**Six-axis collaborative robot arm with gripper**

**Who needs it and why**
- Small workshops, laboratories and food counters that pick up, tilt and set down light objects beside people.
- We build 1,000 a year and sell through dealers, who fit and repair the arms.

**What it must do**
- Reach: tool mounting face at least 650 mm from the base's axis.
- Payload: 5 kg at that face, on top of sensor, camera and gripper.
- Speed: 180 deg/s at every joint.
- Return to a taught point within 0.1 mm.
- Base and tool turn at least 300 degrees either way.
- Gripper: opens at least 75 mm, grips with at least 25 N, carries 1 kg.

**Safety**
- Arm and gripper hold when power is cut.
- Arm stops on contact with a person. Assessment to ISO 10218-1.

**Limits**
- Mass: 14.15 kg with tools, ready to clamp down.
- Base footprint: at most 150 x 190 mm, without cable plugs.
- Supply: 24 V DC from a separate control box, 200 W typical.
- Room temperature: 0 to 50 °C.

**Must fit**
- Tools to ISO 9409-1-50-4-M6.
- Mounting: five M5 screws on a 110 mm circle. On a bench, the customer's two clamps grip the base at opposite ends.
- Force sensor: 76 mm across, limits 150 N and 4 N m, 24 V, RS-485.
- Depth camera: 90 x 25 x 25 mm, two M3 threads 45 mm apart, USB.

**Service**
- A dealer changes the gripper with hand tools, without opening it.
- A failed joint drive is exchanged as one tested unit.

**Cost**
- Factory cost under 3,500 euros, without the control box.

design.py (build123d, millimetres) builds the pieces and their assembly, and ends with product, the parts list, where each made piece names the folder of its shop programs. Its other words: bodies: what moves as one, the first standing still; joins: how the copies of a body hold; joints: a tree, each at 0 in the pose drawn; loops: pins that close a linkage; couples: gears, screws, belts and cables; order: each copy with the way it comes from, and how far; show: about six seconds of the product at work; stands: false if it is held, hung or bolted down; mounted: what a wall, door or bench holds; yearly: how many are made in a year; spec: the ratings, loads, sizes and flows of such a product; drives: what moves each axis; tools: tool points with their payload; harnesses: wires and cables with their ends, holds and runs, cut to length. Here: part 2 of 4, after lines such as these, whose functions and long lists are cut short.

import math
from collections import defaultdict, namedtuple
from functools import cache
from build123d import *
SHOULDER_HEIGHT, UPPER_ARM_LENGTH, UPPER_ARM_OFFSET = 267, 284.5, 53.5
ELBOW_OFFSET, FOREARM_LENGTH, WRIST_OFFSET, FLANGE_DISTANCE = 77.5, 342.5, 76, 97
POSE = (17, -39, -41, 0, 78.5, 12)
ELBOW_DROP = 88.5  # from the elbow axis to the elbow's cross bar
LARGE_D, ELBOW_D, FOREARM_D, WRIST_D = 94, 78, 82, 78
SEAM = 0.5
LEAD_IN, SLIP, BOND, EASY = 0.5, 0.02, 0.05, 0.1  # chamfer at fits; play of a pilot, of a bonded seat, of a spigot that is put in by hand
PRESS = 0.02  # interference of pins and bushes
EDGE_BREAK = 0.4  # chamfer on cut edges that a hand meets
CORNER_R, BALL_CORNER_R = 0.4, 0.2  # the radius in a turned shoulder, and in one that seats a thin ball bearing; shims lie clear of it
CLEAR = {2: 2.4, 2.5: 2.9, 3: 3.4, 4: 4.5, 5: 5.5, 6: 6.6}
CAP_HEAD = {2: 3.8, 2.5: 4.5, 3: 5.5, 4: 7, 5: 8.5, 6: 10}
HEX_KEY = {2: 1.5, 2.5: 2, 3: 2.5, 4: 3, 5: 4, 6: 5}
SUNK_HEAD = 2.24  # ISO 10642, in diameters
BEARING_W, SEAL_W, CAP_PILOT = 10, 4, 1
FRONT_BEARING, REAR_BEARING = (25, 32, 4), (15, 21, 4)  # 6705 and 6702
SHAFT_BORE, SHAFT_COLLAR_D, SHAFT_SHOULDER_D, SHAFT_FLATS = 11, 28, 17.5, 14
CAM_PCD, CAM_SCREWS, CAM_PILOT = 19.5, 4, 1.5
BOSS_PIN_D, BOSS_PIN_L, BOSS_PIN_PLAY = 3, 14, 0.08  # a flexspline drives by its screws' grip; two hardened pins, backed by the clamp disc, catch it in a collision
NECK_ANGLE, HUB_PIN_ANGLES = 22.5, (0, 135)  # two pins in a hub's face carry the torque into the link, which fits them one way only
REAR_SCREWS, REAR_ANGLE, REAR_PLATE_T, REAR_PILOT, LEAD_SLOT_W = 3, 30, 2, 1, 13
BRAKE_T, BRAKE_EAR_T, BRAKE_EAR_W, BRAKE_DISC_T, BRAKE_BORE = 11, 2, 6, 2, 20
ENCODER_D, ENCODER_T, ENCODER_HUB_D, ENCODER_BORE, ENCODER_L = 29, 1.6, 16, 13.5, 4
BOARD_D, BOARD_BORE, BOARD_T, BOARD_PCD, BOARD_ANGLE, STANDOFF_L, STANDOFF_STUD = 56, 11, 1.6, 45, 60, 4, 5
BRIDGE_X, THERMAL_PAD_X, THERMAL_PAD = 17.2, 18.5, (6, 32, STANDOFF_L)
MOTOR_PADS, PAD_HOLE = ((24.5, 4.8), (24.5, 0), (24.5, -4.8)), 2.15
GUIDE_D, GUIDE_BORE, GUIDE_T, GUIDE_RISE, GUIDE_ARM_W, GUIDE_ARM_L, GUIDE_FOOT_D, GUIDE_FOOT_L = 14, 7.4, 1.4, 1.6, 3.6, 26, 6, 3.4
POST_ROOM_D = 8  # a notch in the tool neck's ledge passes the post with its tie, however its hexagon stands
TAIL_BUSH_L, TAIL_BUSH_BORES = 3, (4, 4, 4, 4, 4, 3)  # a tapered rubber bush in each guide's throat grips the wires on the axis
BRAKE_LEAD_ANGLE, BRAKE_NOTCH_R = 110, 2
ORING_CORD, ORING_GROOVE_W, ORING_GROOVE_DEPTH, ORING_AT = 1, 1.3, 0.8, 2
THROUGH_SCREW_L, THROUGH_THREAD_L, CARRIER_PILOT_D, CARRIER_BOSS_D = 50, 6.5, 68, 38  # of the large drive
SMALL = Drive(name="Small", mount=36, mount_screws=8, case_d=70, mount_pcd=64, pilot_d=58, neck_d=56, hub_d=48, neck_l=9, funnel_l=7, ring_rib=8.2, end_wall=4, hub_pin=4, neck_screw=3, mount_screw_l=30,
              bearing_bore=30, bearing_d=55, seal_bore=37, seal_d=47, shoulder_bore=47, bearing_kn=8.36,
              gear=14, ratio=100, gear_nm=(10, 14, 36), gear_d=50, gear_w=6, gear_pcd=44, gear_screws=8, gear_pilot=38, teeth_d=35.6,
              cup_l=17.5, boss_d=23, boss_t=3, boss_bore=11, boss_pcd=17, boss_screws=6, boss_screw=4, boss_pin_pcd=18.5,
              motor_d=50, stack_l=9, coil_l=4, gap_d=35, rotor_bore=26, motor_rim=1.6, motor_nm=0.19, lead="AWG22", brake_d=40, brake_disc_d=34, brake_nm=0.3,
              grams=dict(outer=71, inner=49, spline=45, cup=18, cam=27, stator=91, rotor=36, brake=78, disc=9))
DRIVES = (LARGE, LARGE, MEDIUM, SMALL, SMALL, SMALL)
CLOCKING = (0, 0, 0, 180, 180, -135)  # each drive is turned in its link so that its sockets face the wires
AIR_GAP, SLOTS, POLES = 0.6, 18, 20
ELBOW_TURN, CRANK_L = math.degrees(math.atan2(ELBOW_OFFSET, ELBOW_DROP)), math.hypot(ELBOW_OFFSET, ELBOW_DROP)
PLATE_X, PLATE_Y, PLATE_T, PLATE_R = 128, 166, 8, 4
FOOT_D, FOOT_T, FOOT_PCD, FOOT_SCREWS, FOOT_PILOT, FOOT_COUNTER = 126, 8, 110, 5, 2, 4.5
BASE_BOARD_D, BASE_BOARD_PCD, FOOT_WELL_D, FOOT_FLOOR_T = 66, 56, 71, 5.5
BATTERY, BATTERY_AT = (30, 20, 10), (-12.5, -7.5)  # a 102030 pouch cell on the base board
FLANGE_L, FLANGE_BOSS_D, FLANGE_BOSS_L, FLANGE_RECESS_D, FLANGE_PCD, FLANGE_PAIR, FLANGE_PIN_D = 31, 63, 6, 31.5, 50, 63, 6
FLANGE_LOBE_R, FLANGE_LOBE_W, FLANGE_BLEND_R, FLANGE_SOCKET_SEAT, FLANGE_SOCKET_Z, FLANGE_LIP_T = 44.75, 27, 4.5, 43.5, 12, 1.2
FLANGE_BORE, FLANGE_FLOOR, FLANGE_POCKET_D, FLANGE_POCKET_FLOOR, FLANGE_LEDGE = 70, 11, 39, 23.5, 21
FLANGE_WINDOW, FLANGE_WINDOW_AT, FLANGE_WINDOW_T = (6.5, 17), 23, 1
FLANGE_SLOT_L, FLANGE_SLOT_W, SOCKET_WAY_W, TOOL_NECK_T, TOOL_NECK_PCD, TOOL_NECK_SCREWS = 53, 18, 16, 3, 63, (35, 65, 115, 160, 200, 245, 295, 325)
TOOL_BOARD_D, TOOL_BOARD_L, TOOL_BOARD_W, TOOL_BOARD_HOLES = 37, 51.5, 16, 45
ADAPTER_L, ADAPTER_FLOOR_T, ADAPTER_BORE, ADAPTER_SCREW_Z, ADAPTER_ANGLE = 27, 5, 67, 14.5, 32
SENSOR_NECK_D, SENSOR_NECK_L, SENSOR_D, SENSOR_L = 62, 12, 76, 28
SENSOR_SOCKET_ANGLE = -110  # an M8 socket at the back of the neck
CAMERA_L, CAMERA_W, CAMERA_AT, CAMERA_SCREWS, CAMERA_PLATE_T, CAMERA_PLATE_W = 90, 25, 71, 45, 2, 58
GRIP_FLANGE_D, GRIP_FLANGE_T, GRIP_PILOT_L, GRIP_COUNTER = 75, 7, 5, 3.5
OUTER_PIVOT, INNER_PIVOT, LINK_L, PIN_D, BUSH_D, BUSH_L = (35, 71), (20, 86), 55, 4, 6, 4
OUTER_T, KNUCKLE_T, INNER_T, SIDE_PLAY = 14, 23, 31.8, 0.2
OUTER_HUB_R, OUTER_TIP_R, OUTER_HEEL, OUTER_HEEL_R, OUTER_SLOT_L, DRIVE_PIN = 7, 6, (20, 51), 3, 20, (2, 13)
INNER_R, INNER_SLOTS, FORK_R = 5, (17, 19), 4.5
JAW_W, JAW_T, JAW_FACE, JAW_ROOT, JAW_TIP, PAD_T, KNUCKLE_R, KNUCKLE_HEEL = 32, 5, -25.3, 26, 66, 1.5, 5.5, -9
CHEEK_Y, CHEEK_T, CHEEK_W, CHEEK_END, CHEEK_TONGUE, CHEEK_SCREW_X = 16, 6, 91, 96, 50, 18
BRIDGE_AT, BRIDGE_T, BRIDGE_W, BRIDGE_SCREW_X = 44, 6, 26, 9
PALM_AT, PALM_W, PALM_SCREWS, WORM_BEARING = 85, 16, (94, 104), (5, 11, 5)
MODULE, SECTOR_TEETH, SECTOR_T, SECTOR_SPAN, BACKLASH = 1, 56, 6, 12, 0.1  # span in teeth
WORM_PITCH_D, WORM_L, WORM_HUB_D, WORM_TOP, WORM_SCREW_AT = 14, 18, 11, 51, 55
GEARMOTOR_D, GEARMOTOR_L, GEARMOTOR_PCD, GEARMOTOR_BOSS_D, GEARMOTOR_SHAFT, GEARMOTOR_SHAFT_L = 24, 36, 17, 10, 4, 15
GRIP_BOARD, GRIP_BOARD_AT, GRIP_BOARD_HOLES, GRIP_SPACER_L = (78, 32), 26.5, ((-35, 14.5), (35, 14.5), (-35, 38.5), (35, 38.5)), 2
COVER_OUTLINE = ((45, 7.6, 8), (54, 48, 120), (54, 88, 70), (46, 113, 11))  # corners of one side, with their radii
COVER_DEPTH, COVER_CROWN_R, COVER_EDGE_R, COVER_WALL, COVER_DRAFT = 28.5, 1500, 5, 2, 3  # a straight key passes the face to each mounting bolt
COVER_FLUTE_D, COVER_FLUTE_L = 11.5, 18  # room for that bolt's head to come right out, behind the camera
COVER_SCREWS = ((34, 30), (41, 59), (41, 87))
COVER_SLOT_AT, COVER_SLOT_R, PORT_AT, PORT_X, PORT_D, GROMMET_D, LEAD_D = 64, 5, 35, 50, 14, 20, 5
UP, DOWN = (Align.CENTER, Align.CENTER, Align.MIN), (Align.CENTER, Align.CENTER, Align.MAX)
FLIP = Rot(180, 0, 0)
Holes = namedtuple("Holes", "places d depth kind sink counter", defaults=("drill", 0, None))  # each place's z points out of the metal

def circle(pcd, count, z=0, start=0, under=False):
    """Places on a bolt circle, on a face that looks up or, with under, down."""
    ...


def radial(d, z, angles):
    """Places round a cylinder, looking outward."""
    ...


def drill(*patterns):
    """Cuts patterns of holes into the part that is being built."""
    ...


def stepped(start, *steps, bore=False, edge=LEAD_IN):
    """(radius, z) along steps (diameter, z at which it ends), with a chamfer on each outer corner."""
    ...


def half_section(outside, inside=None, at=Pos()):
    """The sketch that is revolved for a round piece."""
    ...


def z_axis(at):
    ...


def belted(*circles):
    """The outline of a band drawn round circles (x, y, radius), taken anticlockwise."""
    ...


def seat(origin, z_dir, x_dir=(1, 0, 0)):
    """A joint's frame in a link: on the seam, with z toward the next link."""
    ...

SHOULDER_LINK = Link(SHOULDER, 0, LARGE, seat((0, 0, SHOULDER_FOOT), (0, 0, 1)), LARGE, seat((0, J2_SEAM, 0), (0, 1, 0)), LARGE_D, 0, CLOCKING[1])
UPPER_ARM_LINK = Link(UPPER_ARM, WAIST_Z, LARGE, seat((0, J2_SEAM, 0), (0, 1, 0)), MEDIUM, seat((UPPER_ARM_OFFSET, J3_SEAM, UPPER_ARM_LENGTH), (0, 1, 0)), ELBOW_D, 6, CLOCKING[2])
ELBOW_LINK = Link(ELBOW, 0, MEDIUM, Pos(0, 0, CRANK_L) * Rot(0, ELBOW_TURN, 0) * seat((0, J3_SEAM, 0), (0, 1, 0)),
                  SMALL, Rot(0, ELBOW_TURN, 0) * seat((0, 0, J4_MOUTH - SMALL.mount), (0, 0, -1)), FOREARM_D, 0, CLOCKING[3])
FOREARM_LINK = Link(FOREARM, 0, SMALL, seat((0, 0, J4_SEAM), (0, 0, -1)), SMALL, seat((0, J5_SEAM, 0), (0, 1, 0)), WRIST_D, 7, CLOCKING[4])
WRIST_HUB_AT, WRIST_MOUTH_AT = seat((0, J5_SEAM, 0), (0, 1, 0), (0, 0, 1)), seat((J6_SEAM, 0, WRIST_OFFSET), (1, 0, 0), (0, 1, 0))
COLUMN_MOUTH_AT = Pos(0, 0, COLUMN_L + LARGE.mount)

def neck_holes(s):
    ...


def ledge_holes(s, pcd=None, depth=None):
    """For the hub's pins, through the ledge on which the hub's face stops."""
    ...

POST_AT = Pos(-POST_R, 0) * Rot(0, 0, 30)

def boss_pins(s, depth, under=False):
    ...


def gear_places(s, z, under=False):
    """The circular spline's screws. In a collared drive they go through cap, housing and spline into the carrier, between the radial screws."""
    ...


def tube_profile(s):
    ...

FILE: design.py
def make_cable_tube(s):
    with BuildPart() as tube:
        revolve(half_section(*tube_profile(s)), Axis.Z)
    return tube.part


GUIDE_TOP, GUIDE_FEET = GUIDE_RISE + GUIDE_T, circle(BOARD_PCD, 3, 0, BOARD_ANGLE)[1:]


def guide_mouth():
    """The rounded mouth over which the wires turn into the cable tube; it is narrower than the tube, whose turning rim they never touch."""
    throat, flare = GUIDE_BORE / 2, (GUIDE_D - GUIDE_BORE) / 2 - 1
    with BuildPart() as mouth:
        with BuildSketch(Plane.XZ):
            Polygon((0, -BOARD_T), (throat, -BOARD_T), (throat + 0.3, GUIDE_TOP), (GUIDE_D, GUIDE_TOP), (0, GUIDE_D), align=None)
            fillet(vertices().sort_by_distance((throat, GUIDE_TOP, 0))[0], flare)
        revolve(axis=Axis.Z)
    return mouth.part


def make_cable_guide():
    """It stands on the drive board, whose face is z = 0. Its two raised arms take the ties of the wires that come in and of those that go on."""
    corners = [GUIDE_FEET[0].position, Vector(), Vector(0, -GUIDE_ARM_L), GUIDE_FEET[1].position]
    with BuildPart() as guide:
        for a, b in zip(corners, corners[1:]):
            extrude(Pos(0, 0, GUIDE_RISE) * belted((a.X, a.Y, GUIDE_ARM_W / 2), (b.X, b.Y, GUIDE_ARM_W / 2)), GUIDE_T, taper=COVER_DRAFT)
        spigot, collar = BOARD_BORE / 2 - EASY, GUIDE_D / 2
        revolve(half_section([(spigot - 0.1, -BOARD_T), (spigot, 0), (collar - 1.1, 0), (collar - 1, GUIDE_RISE), (collar, GUIDE_RISE), (collar - 0.1, GUIDE_TOP)]), Axis.Z)
        add(guide_mouth(), mode=Mode.SUBTRACT)
        foot = GUIDE_FOOT_D / 2
        for at in GUIDE_FEET:
            revolve(half_section([(foot - 0.1, 0), (foot, GUIDE_RISE), (foot - 0.1, GUIDE_FOOT_L)], at=at), z_axis(at))
        with Locations(*GUIDE_FEET):
            Cone(CLEAR[2.5] / 2 - 0.1, CLEAR[2.5] / 2, GUIDE_FOOT_L, align=UP, mode=Mode.SUBTRACT)
    return guide.part


# ======== Boards

def make_drive_board():
    with BuildPart() as board:
        Cylinder(BOARD_D / 2, BOARD_T, align=UP)
        Hole(BOARD_BORE / 2)
        with PolarLocations(BOARD_PCD / 2, 3, BOARD_ANGLE):
            Hole(2.7 / 2)
        with PolarLocations(BOARD_D / 2, 1, BRAKE_LEAD_ANGLE):
            Hole(BRAKE_NOTCH_R)
        with Locations(*MOTOR_PADS):
            Hole(PAD_HOLE / 2)
    return board.part


def make_base_board():
    with BuildPart() as board:
        Cylinder(BASE_BOARD_D / 2, BOARD_T, align=UP)
        with PolarLocations(BASE_BOARD_PCD / 2, 3):
            Hole(2.7 / 2)
    return board.part


def make_tool_board():
    with BuildPart() as board:
        with BuildSketch() as outline:
            Circle(TOOL_BOARD_D / 2)
            SlotOverall(TOOL_BOARD_L, TOOL_BOARD_W, rotation=90)
            fillet([v for v in outline.vertices() if abs(math.hypot(v.X, v.Y) - TOOL_BOARD_D / 2) < 0.01 and abs(v.Y) > 1], 1)
            with GridLocations(0, TOOL_BOARD_HOLES, 1, 2):
                Circle(2.2 / 2, mode=Mode.SUBTRACT)
        extrude(amount=BOARD_T)
    return board.part


def make_gripper_board():
    with BuildPart() as board:
        with BuildSketch():
            RectangleRounded(*GRIP_BOARD, 2)
            with Locations(*[(x, GRIP_BOARD_AT - z) for x, z in GRIP_BOARD_HOLES]):
                Circle(2.2 / 2, mode=Mode.SUBTRACT)
        extrude(amount=BOARD_T)
    return board.part


# ======== Tool flange, sensor adapter and camera plate

FLANGE_BODY_L = FLANGE_L - FLANGE_BOSS_L
TOOL_SOCKET_AT = radial(2 * FLANGE_SOCKET_SEAT, FLANGE_SOCKET_Z, [0])[0]
FLANGE_HOLES = [Holes(circle(FLANGE_PCD, 4, FLANGE_L, 45), 6, 10, "tap"), Holes(circle(FLANGE_PCD, 1, FLANGE_L), FLANGE_PIN_D, 6, "ream"),
                Holes(circle(FLANGE_PAIR, 2, FLANGE_L, 90), 6, FLANGE_BOSS_L + 12, "tap", sink=10, counter=(8, FLANGE_BOSS_L)),
                Holes(circle(TOOL_NECK_PCD, TOOL_NECK_SCREWS, FLANGE_FLOOR, under=True), 3, 6, "tap"),
                Holes(circle(TOOL_BOARD_HOLES, 2, FLANGE_LEDGE, 90, under=True), 2, 5.5, "tap"),
                Holes([TOOL_SOCKET_AT], 12, 10, "tap")]


def flange_outline():
    """The body's circle with the socket's lobe, blended in by two arcs a side."""
    r, nose, hollow = FLANGE_BLEND_R, FLANGE_LOBE_R - FLANGE_BLEND_R, WRIST_D / 2 + FLANGE_BLEND_R
    first = math.degrees(math.asin((FLANGE_LOBE_W / 2 - r) / nose))
    second = first + math.degrees(math.acos((nose ** 2 + hollow ** 2 - 4 * r * r) / (2 * nose * hollow)))
    ray = lambda length, angle: Vector(length, 0).rotate(Axis.Z, angle)
    meet = (ray(nose, first) + ray(hollow, second)) / 2
    with BuildSketch() as outline:
        with BuildLine():
            RadiusArc(ray(FLANGE_LOBE_R, first), meet, -r)
            RadiusArc(meet, ray(WRIST_D / 2, second), r)
            mirror(about=Plane.XZ)
            ThreePointArc(ray(FLANGE_LOBE_R, -first), (FLANGE_LOBE_R, 0), ray(FLANGE_LOBE_R, first))
            ThreePointArc(ray(WRIST_D / 2, second), (-WRIST_D / 2, 0), ray(WRIST_D / 2, -second))
        make_face()
    return outline.sketch


def socket_way():
    with BuildSketch() as way:
        RectangleRounded(FLANGE_BORE / 2 - 0.5, SOCKET_WAY_W, 4, align=(Align.MIN, Align.CENTER))
    return way.sketch


def flange_slot():
    with BuildSketch() as slot:
        SlotOverall(FLANGE_SLOT_L, FLANGE_SLOT_W, rotation=90)
    return slot.sketch


def flange_window():
    with BuildSketch() as window:
        with Locations((-FLANGE_WINDOW_AT, 0)):
            RectangleRounded(*FLANGE_WINDOW, 2)
    return window.sketch


def socket_flat():
    """The flat across the lobe, on which the socket's hexagon stands free."""
    with BuildSketch(Plane.YZ.offset(FLANGE_SOCKET_SEAT)) as flat:
        with Locations((0, FLANGE_LIP_T)):
            RectangleRounded(FLANGE_LOBE_W + 9, FLANGE_L, 6, align=(Align.CENTER, Align.MIN))
    return flat.sketch


def make_tool_flange():
    with BuildPart() as flange:
        extrude(flange_outline(), FLANGE_BODY_L)
        chamfer(flange.faces().sort_by(Axis.Z)[-1].edges(), LEAD_IN)
        chamfer(flange.faces().sort_by(Axis.Z)[0].edges(), EDGE_BREAK)
        extrude(socket_flat(), FLANGE_BLEND_R, mode=Mode.SUBTRACT)
        Cylinder(FLANGE_BOSS_D / 2 - SLIP / 2, FLANGE_L, align=UP)
        with Locations((0, 0, FLANGE_L)):
            Cylinder(FLANGE_RECESS_D / 2, FLANGE_BOSS_L, align=DOWN, mode=Mode.SUBTRACT)
        chamfer(flange.faces().sort_by(Axis.Z)[-1].edges(), 1)
        Cylinder(FLANGE_BORE / 2, FLANGE_FLOOR, align=UP, mode=Mode.SUBTRACT)
        Cylinder(FLANGE_POCKET_D / 2, FLANGE_POCKET_FLOOR, align=UP, mode=Mode.SUBTRACT)
        extrude(flange_slot(), FLANGE_LEDGE, mode=Mode.SUBTRACT)
        extrude(socket_way(), FLANGE_LEDGE - 2, mode=Mode.SUBTRACT)
        extrude(Pos(0, 0, FLANGE_L) * flange_window(), -FLANGE_WINDOW_T, mode=Mode.SUBTRACT)
        drill(*FLANGE_HOLES)
    return flange.part


TOOL_NECK_HOLES = [Holes(circle(TOOL_NECK_PCD, TOOL_NECK_SCREWS, FLANGE_FLOOR), CLEAR[3], TOOL_NECK_T + 1), *neck_holes(SMALL),
                   ledge_holes(SMALL)[0]._replace(places=circle(SMALL.hub_pin_pcd, HUB_PIN_ANGLES, SMALL.end_wall))]
TOOL_NECK_NOTCH = SMALL.end_wall


def tool_neck_profile():
    return (stepped(FLANGE_FLOOR, (FLANGE_BORE - EASY, FLANGE_FLOOR - TOOL_NECK_T), (SMALL.neck_d, -SMALL.neck_l)),
            stepped(FLANGE_FLOOR, (SMALL.hub_d, SMALL.end_wall), (SMALL.way_d, 0), (SMALL.hub_d, -SMALL.neck_l), bore=True))


def make_tool_neck():
    with BuildPart() as neck:
        revolve(half_section(*tool_neck_profile()), Axis.Z)
        with Locations((FLANGE_BORE / 2, 0, TOOL_NECK_NOTCH)):
            Box(FLANGE_BORE / 2, SOCKET_WAY_W, FLANGE_FLOOR, align=UP, mode=Mode.SUBTRACT)
        with Locations(POST_AT):
            Cylinder(POST_ROOM_D / 2, FLANGE_FLOOR, align=UP, mode=Mode.SUBTRACT)
        drill(*TOOL_NECK_HOLES)
    return neck.part


ADAPTER_FLOOR = FLANGE_BOSS_L + ADAPTER_FLOOR_T
ADAPTER_ANGLES = [ADAPTER_ANGLE + 90 * i for i in range(4)]
ADAPTER_HOLES = [Holes(circle(FLANGE_PCD, 4, ADAPTER_FLOOR, 45), CLEAR[6], ADAPTER_FLOOR_T + 1, sink=SUNK_HEAD * 6 + 0.4),
                 Holes(circle(FLANGE_PCD, 1, ADAPTER_FLOOR), FLANGE_PIN_D + 0.1, ADAPTER_FLOOR_T + 1, "ream"),
                 Holes(radial(WRIST_D, ADAPTER_SCREW_Z, ADAPTER_ANGLES), CLEAR[3], 8, sink=SUNK_HEAD * 3 + 0.4)]


def adapter_profile():
    return stepped(ADAPTER_L, (WRIST_D, SEAM)), stepped(ADAPTER_L, (ADAPTER_BORE, ADAPTER_FLOOR), (FLANGE_RECESS_D, FLANGE_BOSS_L), (FLANGE_BOSS_D + EASY, SEAM), bore=True)


def make_sensor_adapter():
    with BuildPart() as adapter:
        revolve(half_section(*adapter_profile()), Axis.Z)
        drill(*ADAPTER_HOLES)
    return adapter.part


def camera_plate_outline():
    with BuildSketch() as outline:
        Circle(SENSOR_D / 2)
        RectangleRounded(CAMERA_PLATE_W, CAMERA_AT + 9, 6, align=(Align.CENTER, Align.MIN))
        Circle(FLANGE_RECESS_D / 2 + 0.25, mode=Mode.SUBTRACT)
        with GridLocations(0, FLANGE_PAIR, 1, 2):
            Circle(CLEAR[6] / 2, mode=Mode.SUBTRACT)
        with Locations((0, CAMERA_AT)):
            with GridLocations(CAMERA_SCREWS, 0, 2, 1):
                Circle(CLEAR[3] / 2, mode=Mode.SUBTRACT)
        with Locations((0, CAMERA_AT - 8)):
            with GridLocations(10, 0, 3, 1):
                SlotOverall(24, 4, rotation=90, mode=Mode.SUBTRACT)
    return outline.sketch


def make_camera_plate():
    with BuildPart() as plate:
        extrude(camera_plate_outline(), CAMERA_PLATE_T)
    return plate.part


# ======== Gripper. Its flat pieces lie with y toward the finger tips and z along the pivots.

def both(points, z=0):
    """Places on a face that looks up, left and right of the middle."""
    return [Pos(side * x, y, z) for x, y in points for side in ((1, -1) if x else (1,))]


GRIP_FLANGE_HOLES = [Holes(circle(FLANGE_PAIR, 2, GRIP_FLANGE_T, 90), CLEAR[6], GRIP_FLANGE_T + 1),
                     Holes([p * FLIP for p in both([(CHEEK_SCREW_X, side * (CHEEK_Y + CHEEK_T / 2)) for side in (1, -1)])], CLEAR[3], GRIP_FLANGE_T + 1, sink=SUNK_HEAD * 3 + 0.4)]


def gripper_flange_profile():
    return stepped(GRIP_FLANGE_T, (GRIP_FLANGE_D, 0), (FLANGE_RECESS_D - SLIP, -GRIP_PILOT_L)), stepped(GRIP_FLANGE_T, (GEARMOTOR_D, -GRIP_PILOT_L), bore=True)


def bolt_notches():
    with BuildSketch() as notches:
        with GridLocations(0, FLANGE_PAIR + 10, 1, 2):
            SlotCenterToCenter(10, 11.5, rotation=90)
    return notches.sketch


def make_gripper_flange():
    with BuildPart() as flange:
        revolve(half_section(*gripper_flange_profile()), Axis.Z)
        extrude(Pos(0, 0, GRIP_FLANGE_T) * bolt_notches(), -GRIP_COUNTER, mode=Mode.SUBTRACT)
        drill(*GRIP_FLANGE_HOLES)
    return flange.part


BRIDGE_SCREWS = [(BRIDGE_SCREW_X, BRIDGE_AT + BRIDGE_T / 2)]
CHEEK_HOLES = [Holes(both([OUTER_PIVOT, INNER_PIVOT], CHEEK_T), PIN_D - PRESS, CHEEK_T + 1, "ream"), Holes(both(COVER_SCREWS, CHEEK_T), 2.5, CHEEK_T + 1, "tap"),
               Holes(both(BRIDGE_SCREWS + [(0, y) for y in PALM_SCREWS], CHEEK_T), CLEAR[3], CHEEK_T + 1, sink=SUNK_HEAD * 3),
               Holes([Pos(x, y, CHEEK_T) for x, y in GRIP_BOARD_HOLES], 2, CHEEK_T + 1, "tap"),
               Holes([seat((side * CHEEK_SCREW_X, GRIP_FLANGE_T, CHEEK_T / 2), (0, -1, 0)) for side in (1, -1)], 3, 6.5, "tap")]


def cheek_outline():
    shoulder, half = GRIP_FLANGE_T + COVER_WALL + 2.5, CHEEK_W / 2
    side = [(CHEEK_TONGUE / 2 - 2, GRIP_FLANGE_T), (CHEEK_TONGUE / 2 + 3, shoulder), (half - 6, shoulder), (half, BRIDGE_AT), (half, CHEEK_END), (PALM_W, CHEEK_END), (PALM_W / 2, PALM_SCREWS[-1] + 6)]
    with BuildSketch() as outline:
        Polygon(*side, *[(-x, y) for x, y in side[::-1]], align=None)
        fillet(outline.vertices(), 6)
    return outline.sketch


def cheek_windows():
    with BuildSketch() as windows:
        with Locations((0, GRIP_BOARD_AT)):
            RectangleRounded(58, 17, 6)
        with Locations((0, OUTER_PIVOT[1] - 5)):
            RectangleRounded(48, 26, 6)
    return windows.sketch


def make_gripper_cheek():
    with BuildPart() as cheek:
        extrude(cheek_outline(), CHEEK_T)
        extrude(cheek_windows(), CHEEK_T, mode=Mode.SUBTRACT)
        drill(*CHEEK_HOLES)
    return cheek.part

BRIDGE_HOLES = [Holes([Pos(0, 0, BRIDGE_T)], GEARMOTOR_BOSS_D, BRIDGE_T + 1, "ream"), Holes(circle(GEARMOTOR_PCD, 4, BRIDGE_T), CLEAR[2], BRIDGE_T + 1, counter=(4.2, 2)),
                *(Holes([seat((x * BRIDGE_SCREW_X, y * CHEEK_Y, BRIDGE_T / 2), (0, y, 0)) for x in (1, -1)], 3, 7, "tap") for y in (1, -1))]


def make_motor_bridge():
    with BuildPart() as bridge:
        Box(BRIDGE_W, 2 * CHEEK_Y, BRIDGE_T, align=UP)
        drill(*BRIDGE_HOLES)
    return bridge.part


PALM_L = COVER_OUTLINE[-1][1] - PALM_AT
PALM_HOLES = [Holes([FLIP], WORM_BEARING[1] - 2, WORM_BEARING[2] + 1, "flat"),
              *(Holes([seat((0, y * CHEEK_Y, z - PALM_AT), (0, y, 0)) for z in PALM_SCREWS], 3, 7, "tap") for y in (1, -1))]


def make_palm_block():
    with BuildPart() as palm:
        Box(PALM_W, 2 * CHEEK_Y, PALM_L, align=UP)
        Cylinder(WORM_BEARING[1] / 2, WORM_BEARING[2], align=UP, mode=Mode.SUBTRACT)
        Cone(WORM_BEARING[1] / 2 + LEAD_IN, WORM_BEARING[1] / 2, LEAD_IN, align=UP, mode=Mode.SUBTRACT)
        drill(*PALM_HOLES)
    return palm.part


WORM_LEAD, FLANK = math.pi * MODULE, math.radians(20)
WORM_D, WORM_ROOT_D = WORM_PITCH_D + 2 * MODULE, WORM_PITCH_D - 2.5 * MODULE
HELIX_ANGLE = math.degrees(math.atan(MODULE / WORM_PITCH_D))
WORM_HOLES = [Holes([Pos(0, 0, WORM_TOP - OUTER_PIVOT[1]) * FLIP], GEARMOTOR_SHAFT, 9, "ream"), Holes(radial(WORM_HUB_D, WORM_SCREW_AT - OUTER_PIVOT[1], [0]), 3, 4.2, "tap")]


def worm_gap(d):
    """Width of the worm's groove at a diameter."""
    return WORM_LEAD / 2 + BACKLASH + (d - WORM_PITCH_D) * math.tan(FLANK)


def worm_profile():
    """Both ends of the thread are bevelled at 45 degrees to below its root, so that it runs out blunt."""
    shoulder, collar_d, end, bevel = PALM_AT - OUTER_PIVOT[1], WORM_BEARING[0] + 2, WORM_L / 2, (WORM_D - WORM_HUB_D) / 2
    journal = stepped(shoulder + WORM_BEARING[2], (WORM_BEARING[0] + PRESS / 4, shoulder), (collar_d, end))[:-2]
    thread = [(collar_d / 2, end), (WORM_HUB_D / 2, end), (WORM_D / 2, end - bevel), (WORM_D / 2, bevel - end), (WORM_HUB_D / 2, -end)]
    hub = stepped(-end, (WORM_HUB_D, WORM_TOP - OUTER_PIVOT[1]))[2:]
    return journal + thread + hub, None


def make_worm():
    corners = [(WORM_ROOT_D, -1), (WORM_D + 0.6, -1), (WORM_D + 0.6, 1), (WORM_ROOT_D, 1)]
    groove = Face(Wire.make_polygon([(d / 2, 0, side * worm_gap(d) / 2) for d, side in corners]))
    turn = Solid.sweep(groove, Wire([Edge.make_helix(WORM_LEAD, WORM_LEAD, WORM_PITCH_D / 2)]), is_frenet=True)
    with BuildPart() as worm:
        revolve(half_section(*worm_profile(), at=Rot(0, 0, 50)), Axis.Z)
        for k in range(-4, 4):
            add(Pos(0, 0, k * WORM_LEAD) * turn, mode=Mode.SUBTRACT)
        drill(*WORM_HOLES)
    return worm.part


SECTOR_R, TOOTH_ANGLE = MODULE * SECTOR_TEETH / 2, 360 / SECTOR_TEETH
SECTOR_CLOCK = {"Right": 2 * TOOTH_ANGLE, "Left": 2.5 * TOOTH_ANGLE}  # the two sides of the worm's thread lie half a tooth apart


def sector_pin(side):
    return tuple(Vector(DRIVE_PIN).rotate(Axis.Z, -SECTOR_CLOCK[side]))[:2]


def sector_outline(side):
    tip, half = SECTOR_R + MODULE, math.radians((SECTOR_SPAN + 1) * TOOTH_ANGLE / 2)
    corners = [(-tip * math.cos(half), way * tip * math.sin(half)) for way in (1, -1)]
    x, y = sector_pin(side)
    with BuildSketch() as outline:
        with BuildLine():
            ThreePointArc(corners[0], (-tip, 0), corners[1])
            Polyline(corners[1], (PIN_D, -PIN_D - 1), (x + PIN_D + 2, y + PIN_D), corners[0])
        make_face()
        fillet(outline.vertices().sort_by(Axis.X)[-2:], PIN_D)
    return outline.sketch


def sector_holes(side):
    return [Holes([Pos(0, 0, SECTOR_T / 2), Pos(*sector_pin(side), SECTOR_T / 2)], PIN_D + SLIP, SECTOR_T + 1, "ream")]


def tooth_gap():
    """One involute gap, on +x."""
    base = SECTOR_R * math.cos(FLANK)
    involute = lambda r: math.tan(math.acos(base / r)) - math.acos(base / r)
    half = lambda r: (WORM_LEAD / 2 + BACKLASH) / (2 * SECTOR_R) + involute(r) - involute(SECTOR_R)
    flanks = [[(r * math.cos(half(r)), way * r * math.sin(half(r))) for r in (SECTOR_R - 1.25 * MODULE, SECTOR_R, SECTOR_R + 1.2 * MODULE)] for way in (1, -1)]
    with BuildSketch() as gap:
        with BuildLine():
            for flank in flanks:
                ThreePointArc(*flank)
            for end in (0, -1):
                Line(flanks[0][end], flanks[1][end])
        make_face()
    return gap.sketch.face()


def make_sector(side):
    twist = math.degrees(SECTOR_T / 2 * math.tan(math.radians(HELIX_ANGLE)) / SECTOR_R)
    with BuildPart() as gap:
        loft([Pos(0, 0, way * SECTOR_T) * Rot(0, 0, 2 * way * twist) * tooth_gap() for way in (-1, 1)])
    with BuildPart() as sector:
        extrude(sector_outline(side), SECTOR_T / 2, both=True)
        with Locations(*[Rot(0, 0, 180 + (k + 0.5) * TOOTH_ANGLE) for k in range(-SECTOR_SPAN // 2 - 1, SECTOR_SPAN // 2 + 1)]):
            add(gap.part, mode=Mode.SUBTRACT)
        drill(*sector_holes(side))
    return sector.part


OUTER_HOLES = [Holes([Pos(0, y, OUTER_T / 2) for y in (0, LINK_L)], BUSH_D, OUTER_T + 1, "ream"), Holes([Pos(*DRIVE_PIN, OUTER_T / 2)], PIN_D - PRESS, OUTER_T + 1, "ream")]


def outer_link_outline():
    return belted((0, 0, OUTER_HUB_R), (*OUTER_HEEL, OUTER_HEEL_R), (0, LINK_L, OUTER_TIP_R))


def make_outer_link():
    with BuildPart() as link:
        extrude(outer_link_outline(), OUTER_T / 2, both=True)
        Box(LINK_L, 2 * OUTER_SLOT_L, SECTOR_T + SIDE_PLAY / 2, mode=Mode.SUBTRACT)  # fork for the sector
        drill(*OUTER_HOLES)
    return link.part


INNER_HOLES = [Holes([Pos(0, y, INNER_T / 2) for y in (0, LINK_L)], BUSH_D, INNER_T + 1, "ream")]


def inner_link_outline():
    return belted((0, 0, INNER_R), (0, LINK_L, INNER_R))


def make_inner_link():
    with BuildPart() as link:
        extrude(inner_link_outline(), INNER_T / 2, both=True)
        for y, length in zip((0, LINK_L), INNER_SLOTS):  # forks that clear the sector and take the finger
            with BuildSketch(Plane.YZ):
                with Locations((y, 0)):
                    RectangleRounded(2 * length, KNUCKLE_T + SIDE_PLAY, FORK_R)
            extrude(amount=INNER_R + 1, both=True, mode=Mode.SUBTRACT)
        drill(*INNER_HOLES)
    return link.part


KNUCKLE = (INNER_PIVOT[0] - OUTER_PIVOT[0], INNER_PIVOT[1] - OUTER_PIVOT[1])
FINGER_HOLES = [Holes([Pos(0, 0, KNUCKLE_T / 2), Pos(*KNUCKLE, KNUCKLE_T / 2)], PIN_D - PRESS, KNUCKLE_T + 1, "ream")]
FINGER_SLOT_L = OUTER_TIP_R + 1.5


def finger_outline():
    back, rise = JAW_FACE + JAW_T, KNUCKLE_R * math.sqrt(2)
    with BuildSketch() as outline:
        Polygon((JAW_FACE, JAW_TIP), (JAW_FACE, -JAW_FACE - rise), (KNUCKLE_R, -KNUCKLE_R - rise), (KNUCKLE_R, PIN_D), (KNUCKLE_HEEL, JAW_ROOT), (back, JAW_ROOT), (back, JAW_TIP), align=None)
        fillet(outline.vertices().sort_by(Axis.Y)[0], KNUCKLE_R)
        fillet([v for v in outline.vertices() if PIN_D - 1 < v.Y < JAW_TIP - 1], KNUCKLE_R)
        fillet(outline.vertices().group_by(Axis.Y)[-1].sort_by(Axis.X)[-1], 2)
    return outline.sketch


def jaw_outline():
    """The flat jaw, which is wider than the knuckle and the fillet at its root."""
    with BuildSketch() as outline:
        with Locations((JAW_FACE, JAW_ROOT)):
            Rectangle(JAW_T, JAW_TIP - JAW_ROOT, align=Align.MIN)
        add(finger_outline(), mode=Mode.INTERSECT)
    return outline.sketch


def make_finger():
    with BuildPart() as finger:
        extrude(finger_outline(), KNUCKLE_T / 2, both=True)
        extrude(jaw_outline(), JAW_W / 2, both=True)
        Box(2 * JAW_TIP, 2 * FINGER_SLOT_L, OUTER_T + SIDE_PLAY, mode=Mode.SUBTRACT)
        drill(*FINGER_HOLES)
    return finger.part


PAD, PAD_R = (JAW_W - 1, JAW_TIP - JAW_ROOT - 1), 1.5


def make_finger_pad():
    with BuildPart() as pad:
        with BuildSketch():
            RectangleRounded(*PAD, PAD_R)
        extrude(amount=PAD_T)
    return pad.part


@cache
def cover_body(wall=0):
    """The cover's outside or, with a wall, its room: drafted sides under a crowned face."""
    corners = [*COVER_OUTLINE, *[(-x, y, r) for x, y, r in COVER_OUTLINE[::-1]]]
    with BuildPart() as body:
        with BuildSketch() as outline:
            Polygon(*[c[:2] for c in corners], align=None)
            if wall:
                offset(amount=-wall, kind=Kind.INTERSECTION)
            for x, y, r in corners:
                fillet(outline.vertices().sort_by_distance((x, y, 0))[0], r - wall)
        extrude(amount=COVER_DEPTH + 1, taper=COVER_DRAFT)
        with Locations(Pos(0, COVER_SLOT_AT, COVER_DEPTH - COVER_CROWN_R) * Rot(90, 0, 0)):
            Cylinder(COVER_CROWN_R - wall, 4 * COVER_SLOT_AT, mode=Mode.INTERSECT)
        fillet(body.faces().sort_by(Axis.Z)[-1].edges(), COVER_EDGE_R - wall)
    return body.part


COVER_SEAT = CHEEK_Y + CHEEK_T
PORT_LEAN = math.degrees(math.atan2(COVER_OUTLINE[1][0] - COVER_OUTLINE[0][0], COVER_OUTLINE[1][1] - COVER_OUTLINE[0][1]))
PORTS = [Pos(side * PORT_X, PORT_AT, 0) * Rot(0, 0, -side * PORT_LEAN) * Rot(0, side * 90, 0) for side in (1, -1)]


def cover_flute(wall=0):
    r = COVER_FLUTE_D / 2 + wall
    with BuildPart() as flute:
        with BuildSketch(Plane.YZ):
            with Locations((0, FLANGE_PAIR / 2)):
                Rectangle(COVER_FLUTE_L + r, r, align=Align.MIN)
            fillet(vertices().sort_by_distance((COVER_FLUTE_L + r, FLANGE_PAIR, 0))[0], r - 1)
        revolve(axis=Axis((0, 0, FLANGE_PAIR / 2), (0, 1, 0)))
    return flute.part


def cover_bosses():
    """The screws' bosses, and the wall behind the flute."""
    with BuildPart() as bosses:
        add(cover_flute(COVER_WALL))
        with Locations(*both(COVER_SCREWS, COVER_SEAT)):
            Cone(3.8, 4.1, COVER_DEPTH - COVER_SEAT, align=UP)
    return bosses.part


def cover_wells():
    with BuildPart() as wells:
        with Locations(*both(COVER_SCREWS, COVER_SEAT + 1.5)):
            Cone(2.45, 2.65, COVER_DEPTH - COVER_SEAT, align=UP)
            Cylinder(CLEAR[2.5] / 2, 1.5, align=DOWN)
    return wells.part


def cover_notches():
    """Openings in the rim: for the cheeks' tongues, the outer links, the inner links and the two grommets."""
    end = COVER_OUTLINE[-1][1]
    with BuildPart() as notches:
        with BuildSketch():
            with Locations((0, end)):
                Rectangle(2 * end, 2 * (end - COVER_SLOT_AT))
        extrude(amount=OUTER_T / 2 + 1, taper=COVER_DRAFT)
        fillet(notches.edges().group_by(Axis.Z)[-1].sort_by(Axis.Y)[0], COVER_SLOT_R)
        for y, width, length, height in ((GRIP_FLANGE_T, CHEEK_TONGUE + 8, 12, COVER_SEAT + SEAM), (end, 2 * end, 22, INNER_T / 2 + 1)):
            with BuildSketch():
                with Locations((0, y)):
                    Rectangle(width, length)
            extrude(amount=height, taper=COVER_DRAFT)
        with Locations(*PORTS):
            Cylinder(PORT_D / 2, 10)
    return notches.part


def make_gripper_cover():
    with BuildPart() as room:
        add(cover_body(COVER_WALL))
        add(cover_bosses(), mode=Mode.SUBTRACT)
    with BuildPart() as cover:
        add(cover_body())
        for cut in (room.part, cover_wells(), cover_notches(), cover_flute()):
            add(cut, mode=Mode.SUBTRACT)
    return cover.part


# ======== Bought parts

def hex_socket(across, depth):
    return Solid.extrude(Face(Wire.make_polygon([Vector(across / math.sqrt(3), 0).rotate(Axis.Z, 60 * k) for k in range(6)])), (0, 0, -depth))


def make_screw(standard, d, length):
    with BuildPart() as screw:
        Cylinder(d / 2, length, align=DOWN)
        chamfer(screw.edges().sort_by(Axis.Z)[0], 0.1 * d)
        top = {"ISO4762": d, "ISO7380": 0.55 * d}.get(standard, 0)
        if standard == "ISO4762":
            Cylinder(CAP_HEAD[d] / 2, top, align=UP)
        elif standard == "ISO10642":
            Cone(d / 2, SUNK_HEAD * d / 2, (SUNK_HEAD - 1) * d / 2, align=DOWN)
        elif standard == "ISO7380":
            rim = CAP_HEAD[d] / 2 + 0.1
            revolve(half_section([(rim, 0), (rim, 0.15 * top), (0.8 * rim, 0.6 * top), (0.45 * rim, top)]), Axis.Z)
        add(Pos(0, 0, top) * hex_socket(HEX_KEY[d] * {"ISO4762": 1, "ISO4026": 0.6}.get(standard, 0.8), d / 2), mode=Mode.SUBTRACT)
    return screw.part


def make_sleeve(bore, d, length, edge=0.2):
    """A bush, spacer, shim or bearing ring; without a bore, a pin."""
    with BuildPart() as sleeve:
        revolve(half_section(stepped(0, (d, length), edge=edge), stepped(0, (bore, length), bore=True, edge=edge) if bore else None), Axis.Z)
    return sleeve.part


def make_ball_ring(size, outer):
    """One ring of a ball bearing; the balls' track is drawn on the inner one"""
    bore, d, width = size
    third = (d - bore) / 2.5
    with BuildPart() as ring:
        add(make_sleeve(d - third, d, width, 0.3) if outer else make_sleeve(bore, bore + third, width, 0.3))
        with Locations((0, 0, width / 2)):
            Torus((d + bore) / 4, third / 3 + SLIP * outer, mode=Mode.SUBTRACT if outer else Mode.ADD)
    return ring.part


def make_roller_ring(s, outer):
    """One ring of a crossed roller bearing; the rollers' band is drawn on the inner one"""
    pitch, mid, roller = (s.bearing_bore + s.bearing_d) / 4, BEARING_W / 2, 2.7
    with BuildPart() as ring:
        if outer:
            race = [(pitch + 0.6, 0), (pitch + 0.6, mid - roller + 0.6), (pitch + roller, mid), (pitch + 0.6, mid + roller - 0.6), (pitch + 0.6, BEARING_W)]
            revolve(half_section(stepped(0, (s.bearing_d, BEARING_W)), race), Axis.Z)
        else:
            band = [(pitch - 0.6, 0), (pitch - 0.6, mid - roller - 0.55), (pitch + roller - 0.05, mid), (pitch - 0.6, mid + roller + 0.55), (pitch - 0.6, BEARING_W)]
            revolve(half_section(band, stepped(0, (s.bearing_bore, BEARING_W), bore=True)), Axis.Z)
    return ring.part


def make_lip_seal(bore, d, width):
    a, b, k = bore / 2, d / 2 + 0.05, (d - bore) / 10
    with BuildPart() as seal:
        revolve(half_section([(b - 0.3, 0), (b, 0.3), (b, width), (a + k, width)], [(b - 1.2 * k, 0), (b - 1.2 * k, width - 1), (a + 1.7 * k, width - 1), (a + k, 0.8), (a - 0.1, 1.2)]), Axis.Z)
    return seal.part


def make_o_ring(s):
    with BuildPart() as ring:
        Torus((s.gear_d - ORING_GROOVE_DEPTH) / 2, ORING_CORD / 2)
    return ring.part


def make_circular_spline(s):
    """Its fine teeth, and the flexspline's, are drawn as smooth faces"""
    with BuildPart() as spline:
        front = 2 - s.gear_front
        rim = [(CARRIER_PILOT_D, -s.spline_back)] * s.collared
        revolve(half_section(stepped(front, (s.gear_pilot - SLIP, -s.gear_front), (s.gear_d - 0.1, -s.spline_back), edge=0.3),
                             stepped(front, (s.teeth_d + 0.1, -s.gear_back), *rim, bore=True, edge=0)), Axis.Z)
        drill(Holes(gear_places(s, -s.spline_back, True), s.gear_screw + 0.5, s.gear_w + s.gear_rim))
    return spline.part


def make_flexspline(s):
    r, boss, front, wall = s.teeth_d / 2, s.boss_d / 2, -s.cup_front, 0.5
    outside = [(boss, front), (boss, front - 1), (r - 2, front - 1), (r - 0.4, front - 2.6), (r - 0.4, 0.5 - s.gear_front), (r - 0.1, -s.gear_front), (r - 0.1, -s.gear_back)]
    inside = [(s.boss_bore / 2, front), (s.boss_bore / 2, front - s.boss_t), (boss, front - s.boss_t), (boss, front - 1 - wall), (r - 2.2, front - 1 - wall),
              (r - 0.4 - wall, front - 2.8), (r - 0.4 - wall, -s.gear_back)]
    with BuildPart() as cup:
        revolve(half_section(outside, inside), Axis.Z)
        drill(Holes(circle(s.boss_pcd, s.boss_screws, front), CLEAR[s.boss_screw], s.boss_t), Holes(boss_pins(s, s.cup_front), BOSS_PIN_D + BOSS_PIN_PLAY, s.boss_t))
    return cup.part


def make_wave_generator(s):
    """Hollow cam with its thin ball bearing; the ellipse of a few tenths isn't drawn"""
    r, front, back = s.teeth_d / 2 - 1, -s.gear_front - 0.3, -s.gear_back
    balls, seat_r, dish_r = r - 2.2, (FRONT_BEARING[0] + SLIP) / 2, CARRIER_BOSS_D / 2 + 1
    dish = [(dish_r, back + s.cam_dish), (dish_r, back)] * s.collared
    with BuildPart() as cam:
        revolve(half_section([(balls - 1.1, front), (balls - 1.1, front - 2.5), (balls + 1.1, front - 2.5), (balls + 1.1, front), *stepped(front, (2 * r, back), edge=0.3)],
                             [(SHAFT_BORE / 2, front), (SHAFT_BORE / 2, -s.shaft_front), (seat_r, -s.shaft_front), (seat_r, back + s.cam_dish), *dish]), Axis.Z)
        with Locations(*circle(2 * balls, 23, front - 2.5)):
            Cone(1.05, 0.5, 1.5, align=UP)
        drill(Holes(circle(CAM_PCD, CAM_SCREWS, front), CLEAR[3], s.gear_w))
    return cam.part


def make_stator(s):
    """Laminated stack with its eighteen potted coils."""
    outer, inner = s.motor_d - 2 * s.motor_rim, s.gap_d + 2.6
    front, back = s.coil_l - s.stack_front, -s.stack_back - s.coil_l
    with BuildPart() as stator:
        revolve(half_section(stepped(front, (outer, -s.stack_front), (s.motor_d, -s.stack_back), (outer, back)),
                             stepped(front, (inner, -s.stack_front), (s.gap_d, -s.stack_back), (inner, back), bore=True)), Axis.Z)
        with Locations(*circle(2 * s.lead_r, SLOTS, front, 10), *circle(2 * s.lead_r, SLOTS, back, 10)):
            Box(outer - inner, 0.8, 1.5 * s.coil_l, mode=Mode.SUBTRACT)
    return stator.part


def make_rotor(s):
    d = s.gap_d - 2 * AIR_GAP
    with BuildPart() as rotor:
        revolve(half_section(stepped(2 - s.stack_front, (d, -s.stack_back - 2), edge=0), stepped(2 - s.stack_front, (s.rotor_bore, -s.stack_back - 2), bore=True, edge=0.3)), Axis.Z)
        with Locations(*circle(d, POLES, -s.stack_front - s.stack_l / 2)):  # between the magnets
            Box(4, 0.5, s.stack_l + 4, mode=Mode.SUBTRACT)
    return rotor.part


def make_brake_body(s):
    """Spring-applied brake: mounting plate with three ears, armature and coil body round the disc's slot. Coil and poles lie within the disc's diameter;
    the rim outside them takes the board's standoffs and the notch for the motor's leads. It is drawn released"""
    r, bore, room, slot = s.brake_d / 2, BRAKE_BORE / 2, s.brake_disc_d / 2 + SEAM, -BRAKE_EAR_T - BRAKE_DISC_T
    with BuildPart() as brake:
        with BuildSketch():
            with PolarLocations(r - 1, REAR_SCREWS, REAR_ANGLE):
                Rectangle(r, BRAKE_EAR_W + 2, align=(Align.MIN, Align.CENTER))
            Circle(s.can_d / 2 - 0.2, mode=Mode.INTERSECT)
        extrude(amount=-BRAKE_EAR_T)
        with BuildSketch():
            with PolarLocations(BOARD_PCD / 2 - 2, 3, BOARD_ANGLE):
                SlotCenterToCenter(4, BRAKE_EAR_W)
            Circle(room + 1, mode=Mode.SUBTRACT)
        extrude(amount=-BRAKE_T)
        revolve(half_section([(r, 0), (r, -BRAKE_EAR_T), (r - 0.5, -BRAKE_EAR_T), (r - 0.5, slot), (r, slot), (r, -BRAKE_T)],
                             [(bore, 0), (bore, -BRAKE_EAR_T), (room, -BRAKE_EAR_T), (room, slot), (bore, slot), (bore, -BRAKE_T)]), Axis.Z)
        with Locations((room + SEAM + r / 2, 0)):
            Box(r, LEAD_SLOT_W, BRAKE_T, align=DOWN, mode=Mode.SUBTRACT)
        drill(Holes(circle(BOARD_PCD, 3, -BRAKE_T, BOARD_ANGLE, under=True), 2.5, STANDOFF_STUD + SEAM),
              Holes(circle(s.rear_pcd, REAR_SCREWS, -BRAKE_T, REAR_ANGLE, under=True), 2.2, BRAKE_T, counter=(CAP_HEAD[2] + 0.8, BRAKE_T - BRAKE_EAR_T)))
    return brake.part


def make_brake_disc(s):
    with BuildPart() as disc:
        revolve(half_section(stepped(-1, (BRAKE_BORE - 1, -BRAKE_EAR_T - 0.05), (s.brake_disc_d, 0.05 - BRAKE_EAR_T - BRAKE_DISC_T), (BRAKE_BORE - 1, -6), edge=0)), Axis.Z)
        with BuildSketch():
            Circle(REAR_BEARING[0] / 2 + 0.05)
            Rectangle(BRAKE_BORE, SHAFT_FLATS + 0.06, mode=Mode.INTERSECT)
        extrude(amount=-BRAKE_T, mode=Mode.SUBTRACT)
    return disc.part


def make_encoder_ring():
    """Code disc. Its two fine-poled tracks lie on z = 0 and face the board; its steel back carries their flux and screens them from the brake."""
    with BuildPart() as ring:
        revolve(half_section(stepped(0, (ENCODER_D, ENCODER_T), (ENCODER_HUB_D, ENCODER_L), edge=0.2), stepped(0, (ENCODER_BORE, ENCODER_L), bore=True, edge=0.3)), Axis.Z)
    return ring.part


def shim_sizes(s, ring):
    return (s.bearing_bore + 2 * CORNER_R, s.seal_bore - 1) if ring == "inner" else (s.seal_d + 1, s.bearing_d - 2 * CORNER_R)


def make_thermal_pad():
    with BuildPart() as pad:
        Box(*THERMAL_PAD, align=DOWN)
    return pad.part


def make_battery():
    with BuildPart() as battery:
        Box(*BATTERY, align=UP)
        fillet(battery.edges().filter_by(Axis.X), 2)
    return battery.part


def make_standoff(length):
    with BuildPart() as standoff:
        add(Pos(0, 0, length) * hex_socket(4.5, length))
        Cylinder(2.5 / 2, STANDOFF_STUD, align=DOWN)
        with Locations((0, 0, length)):
            Cylinder(2.5 / 2, min(length - 0.5, 6), align=DOWN, mode=Mode.SUBTRACT)
    return standoff.part


def make_panel_socket(d, front):
    """Round socket that screws into its wall; z = 0 is under its flange."""
    with BuildPart() as socket:
        revolve(half_section(stepped(-8, (d, 0), (d + 4, 2.5), (d, front), edge=0.3), [(0, -8), (0, 4), (d / 2 - 1.5, 4), (d / 2 - 1.5, front)]), Axis.Z)
        with PolarLocations(d / 2 + 2, 6):  # spanner flats
            Box(2, d, 6, mode=Mode.SUBTRACT)
    return socket.part


def make_base_plug(d):
    with BuildPart() as plug:
        revolve(half_section(stepped(4, (d + 3, 16), (d - 1, 34), (d - 6, 44), edge=1), [(d / 2, 4), (d / 2, 12), (0, 12), (0, 44)]), Axis.Z)
    return plug.part


def make_plug_nut(d):
    with BuildPart() as nut:
        revolve(half_section(stepped(3.5, (d + 2.5, 16)), [(d / 2, 3.5), (d / 2, 10), (d / 2 - 1.5, 10), (d / 2 - 1.5, 16)]), Axis.Z)
    return nut.part


def plug_outlet(d):
    """Where the cable leaves an angled plug."""
    return seat((0, 2 * d, d + 13), (0, 1, 0))


def make_angled_plug(d):
    """Moulded M12 or M8 plug, IEC 61076-2."""
    with BuildPart() as plug:
        revolve(half_section(stepped(4, (d - 3, 16), (d + 1, plug_outlet(d).position.Z + d / 2 + 1), edge=1.5)), Axis.Z)
        with Locations(plug_outlet(d)):
            Cone(d / 2 + 0.2, d / 4 + 0.8, 2 * d, align=DOWN)
    return plug.part


SENSOR_FACE = ADAPTER_L + SENSOR_NECK_L + SENSOR_L
SENSOR_SOCKET_AT = radial(SENSOR_NECK_D, ADAPTER_L + SENSOR_NECK_L / 2, [SENSOR_SOCKET_ANGLE])[0]


def make_force_sensor():
    with BuildPart() as sensor:
        revolve(half_section(stepped(ADAPTER_FLOOR, (ADAPTER_BORE - SLIP, ADAPTER_L), (SENSOR_NECK_D, ADAPTER_L + SENSOR_NECK_L), (SENSOR_D, SENSOR_FACE), edge=1)), Axis.Z)
        revolve(half_section(stepped(-1, (8, 10), edge=0.3), [(0, -1), (0, 4), (2.5, 4), (2.5, 10)], SENSOR_SOCKET_AT), z_axis(SENSOR_SOCKET_AT))
        drill(Holes([Pos(0, 0, SENSOR_FACE)], FLANGE_RECESS_D, FLANGE_BOSS_L), Holes(circle(FLANGE_PAIR, 2, SENSOR_FACE, 90), 6, 12), Holes(radial(ADAPTER_BORE, ADAPTER_SCREW_Z, ADAPTER_ANGLES), 3, 8))
    return sensor.part


def make_camera():
    """Its back lies on z = 0, and it looks along +z."""
    with BuildPart() as camera:
        with BuildSketch():
            SlotOverall(CAMERA_L, CAMERA_W)
        extrude(amount=CAMERA_W)
        fillet(camera.edges().group_by(Axis.Z)[0], 3)
        with BuildSketch(Plane.XY.offset(CAMERA_W)):
            SlotOverall(CAMERA_L - 3, CAMERA_W - 3)
        extrude(amount=-1, mode=Mode.SUBTRACT)
        with Locations((0, 0, 8)):  # vents
            with GridLocations(4.2, CAMERA_W, 15, 2):
                Box(3, 4, 3.5, mode=Mode.SUBTRACT)
        with Locations((-CAMERA_L / 2, 0, 7)):  # USB-C socket
            Box(14, 8.4, 2.6, mode=Mode.SUBTRACT)
        drill(Holes(circle(CAMERA_SCREWS, 2, under=True), 3, 3.5))
    return camera.part


def make_camera_window():
    with BuildPart() as window:
        with BuildSketch():
            SlotOverall(CAMERA_L - 3, CAMERA_W - 3)
        extrude(amount=1)
        with Locations(*[(x, 0, 1) for x in (-32.5, -17.5, 11.5, 32.5)]):  # colour camera, two imagers and the projector
            Cylinder(4, 0.6, mode=Mode.SUBTRACT)
    return window.part


USB_PLUG_L = 28


def make_usb_plug():
    with BuildPart() as plug:
        Box(2.6, 8.4, 6.5, align=DOWN)
        with BuildSketch():
            RectangleRounded(7, 12, 3)
        extrude(amount=USB_PLUG_L - 10)
        Cone(3.4, 2.8, USB_PLUG_L, align=UP)
    return plug.part


def make_grommet():
    with BuildPart() as grommet:
        revolve(half_section(stepped(-3, (PORT_D + 3, -1.4), (PORT_D, 1.2), (GROMMET_D, 3), (LEAD_D + 4, 6)), stepped(-3, (LEAD_D, 6), bore=True)), Axis.Z)
    return grommet.part


def make_tail_bush(bore):
    with BuildPart() as bush:
        Cone((GUIDE_BORE + EASY) / 2, (GUIDE_BORE + EASY) / 2 + 0.2, TAIL_BUSH_L, align=UP)
        Hole(bore / 2)
    return bush.part


def make_gearmotor_case():
    with BuildPart() as case:
        revolve(half_section(stepped(-GEARMOTOR_L, (GEARMOTOR_D - 2, -14), (GEARMOTOR_D, 0), (GEARMOTOR_BOSS_D - SLIP, 2))), Axis.Z)
        drill(Holes(circle(GEARMOTOR_PCD, 4), 2, 5), Holes([Pos(0, 0, 2)], GEARMOTOR_SHAFT + 0.04, 10))
    return case.part


def make_gearmotor_shaft():
    with BuildPart() as shaft:
        revolve(half_section(stepped(-7.9, (GEARMOTOR_SHAFT - 0.01, GEARMOTOR_SHAFT_L), edge=0.3)), Axis.Z)
        with Locations((GEARMOTOR_SHAFT / 2, 0, GEARMOTOR_SHAFT_L)):
            Box(1, GEARMOTOR_SHAFT, 20, mode=Mode.SUBTRACT)
    return shaft.part


# ======== Where every copy stands, and the order in which it goes in

ELBOW_Z, FOREARM_X = SHOULDER_HEIGHT + UPPER_ARM_LENGTH, UPPER_ARM_OFFSET + ELBOW_OFFSET
WRIST_CENTRE = Pos(FOREARM_X, 0, ELBOW_Z - FOREARM_LENGTH)
AT_ZERO = (Pos(0, 0, FOOT_T), Pos(0, 0, SHOULDER_HEIGHT), Pos(0, 0, SHOULDER_HEIGHT), Pos(FOREARM_X, 0, ELBOW_Z - ELBOW_DROP) * Rot(0, -ELBOW_TURN, 0), WRIST_CENTRE, WRIST_CENTRE * Rot(0, 90, 0))
SHELLS = (SHOULDER_LINK, UPPER_ARM_LINK, ELBOW_LINK, FOREARM_LINK)
SEATS = [link * mouth for link, mouth in zip(AT_ZERO, (COLUMN_MOUTH_AT, *(shell.mouth_at for shell in SHELLS), WRIST_MOUTH_AT))]
FRAMES = [Pos(0, 0, PLATE_T) * Rot(0, 0, -90)]
for joint_seat, angle in zip(SEATS, POSE):
    FRAMES.append(Plane(FRAMES[-1] * joint_seat * Rot(0, 0, angle) * joint_seat.inverse()).location)
LINK_AT = [frame * link for frame, link in zip(FRAMES, AT_ZERO)]
FIXED = [frame * at * Rot(0, 0, clock) for frame, at, clock in zip(FRAMES, SEATS, CLOCKING)]
TURNED = [frame * at for frame, at in zip(FRAMES[1:], SEATS)]
BOARD_AT = [at * Pos(0, 0, -s.board_front) * FLIP for at, s in zip(FIXED, DRIVES)]
GUIDE_AT = [at * Pos(0, 0, BOARD_T) for at in BOARD_AT]
FOOT, TOOL = FRAMES[0], TURNED[5]
BASE_BOARD_AT, TOOL_BOARD_AT = FOOT * Pos(0, 0, FOOT_FLOOR_T + STANDOFF_L), TOOL * Pos(0, 0, FLANGE_LEDGE) * FLIP
BATTERY_SEAT = BASE_BOARD_AT * Pos(*BATTERY_AT, BOARD_T)
ADAPTER = TOOL * Pos(0, 0, FLANGE_BODY_L)
GRIP = ADAPTER * Pos(0, 0, SENSOR_FACE + CAMERA_PLATE_T)
GRIP_SIDES = {"Right": GRIP * Rot(90, 0, 0), "Left": GRIP * Rot(0, 0, 180) * Rot(90, 0, 0)}
GRIPPER_BOARD_AT = GRIP * Pos(0, GRIP_SPACER_L - CHEEK_Y, GRIP_BOARD_AT) * Rot(-90, 0, 0)
CAMERA = GRIP * Pos(0, CAMERA_AT, 0)
USB_AT = CAMERA * Pos(-CAMERA_L / 2, 0, 7) * Rot(0, -90, 0)
LINKS = ("base", "shoulder", "upper arm", "elbow", "forearm", "wrist", "flange")
AXES = ("J1 base", "J2 shoulder", "J3 elbow", "J4 forearm roll", "J5 wrist pitch", "J6 tool roll")
# Which ring a joint has, where its slit lies, and the side that is free to lay its halves on
RING_ON = {0: ("Shoulder", -80, 1), 1: ("Shoulder", -90, 1), 2: ("Elbow", 16, -1), 3: ("Forearm", 90, -1), 5: ("Tool", -84, -1)}

PLACES, BODIES, FASTENERS = defaultdict(list), {name: [] for name in LINKS}, {}
JOINS, JOINTS, COUPLES, LOOPS, MOTORS = [], [], [], [], []
SCREW_NAMES = {"ISO4762": "Cap screw", "ISO10642": "Countersunk screw", "ISO7380": "Button screw", "ISO4026": "Set screw"}


def point(frame, x=0, y=0, z=0):
    return [round(v, 4) for v in (frame * Pos(x, y, z)).position]


def way(frame, x=0, y=0, z=0):
    return [round(v, 6) for v in (frame * Pos(x, y, z)).position - frame.position]


def copies(piece, body, frame, places=(Pos(),)):
    """Sets copies of a piece on a body, and gives their names."""
    names = [f"{piece}-{len(PLACES[piece]) + k + 1}" for k in range(len(places))]
    PLACES[piece] += [frame * place for place in places]
    BODIES.setdefault(body, []).extend(names)
    return names


def put(names, frame=None, x=0, y=0, z=0):
    """A step of the order: the copies come from (x, y, z) away in that frame."""
    travel = math.hypot(x, y, z)
    return {"put": names, "from": way(frame, x / travel, y / travel, z / travel), "travel": travel} if travel else {"put": names}


def screws(standard, d, length, body, frame, places, well=0, lock=", thread lock"):
    """Steps that drive screws home, each along its own axis and down its well."""
    piece = f"{SCREW_NAMES[standard]} M{d}x{length}{lock}"
    FASTENERS[piece] = (standard, d, length)
    steps = {}
    for name, place in zip(copies(piece, body, frame, places), places):
        step = put([], frame * place, z=length + well + 2)
        steps.setdefault(tuple(round(v, 3) for v in step["from"]), step)["put"].append(name)
    return list(steps.values())


def sunk(places, depth):
    return [place * Pos(0, 0, -depth) for place in places]


def join(how, names, others):
    JOINS.extend([a, b, how] for a in names for b in others)
    return names


def hinge(name, on, moves, frame, sense=1, **more):
    JOINTS.append({"name": name, "type": "hinge", "on": on, "moves": moves, "at": point(frame), "axis": way(frame, z=sense), **more})
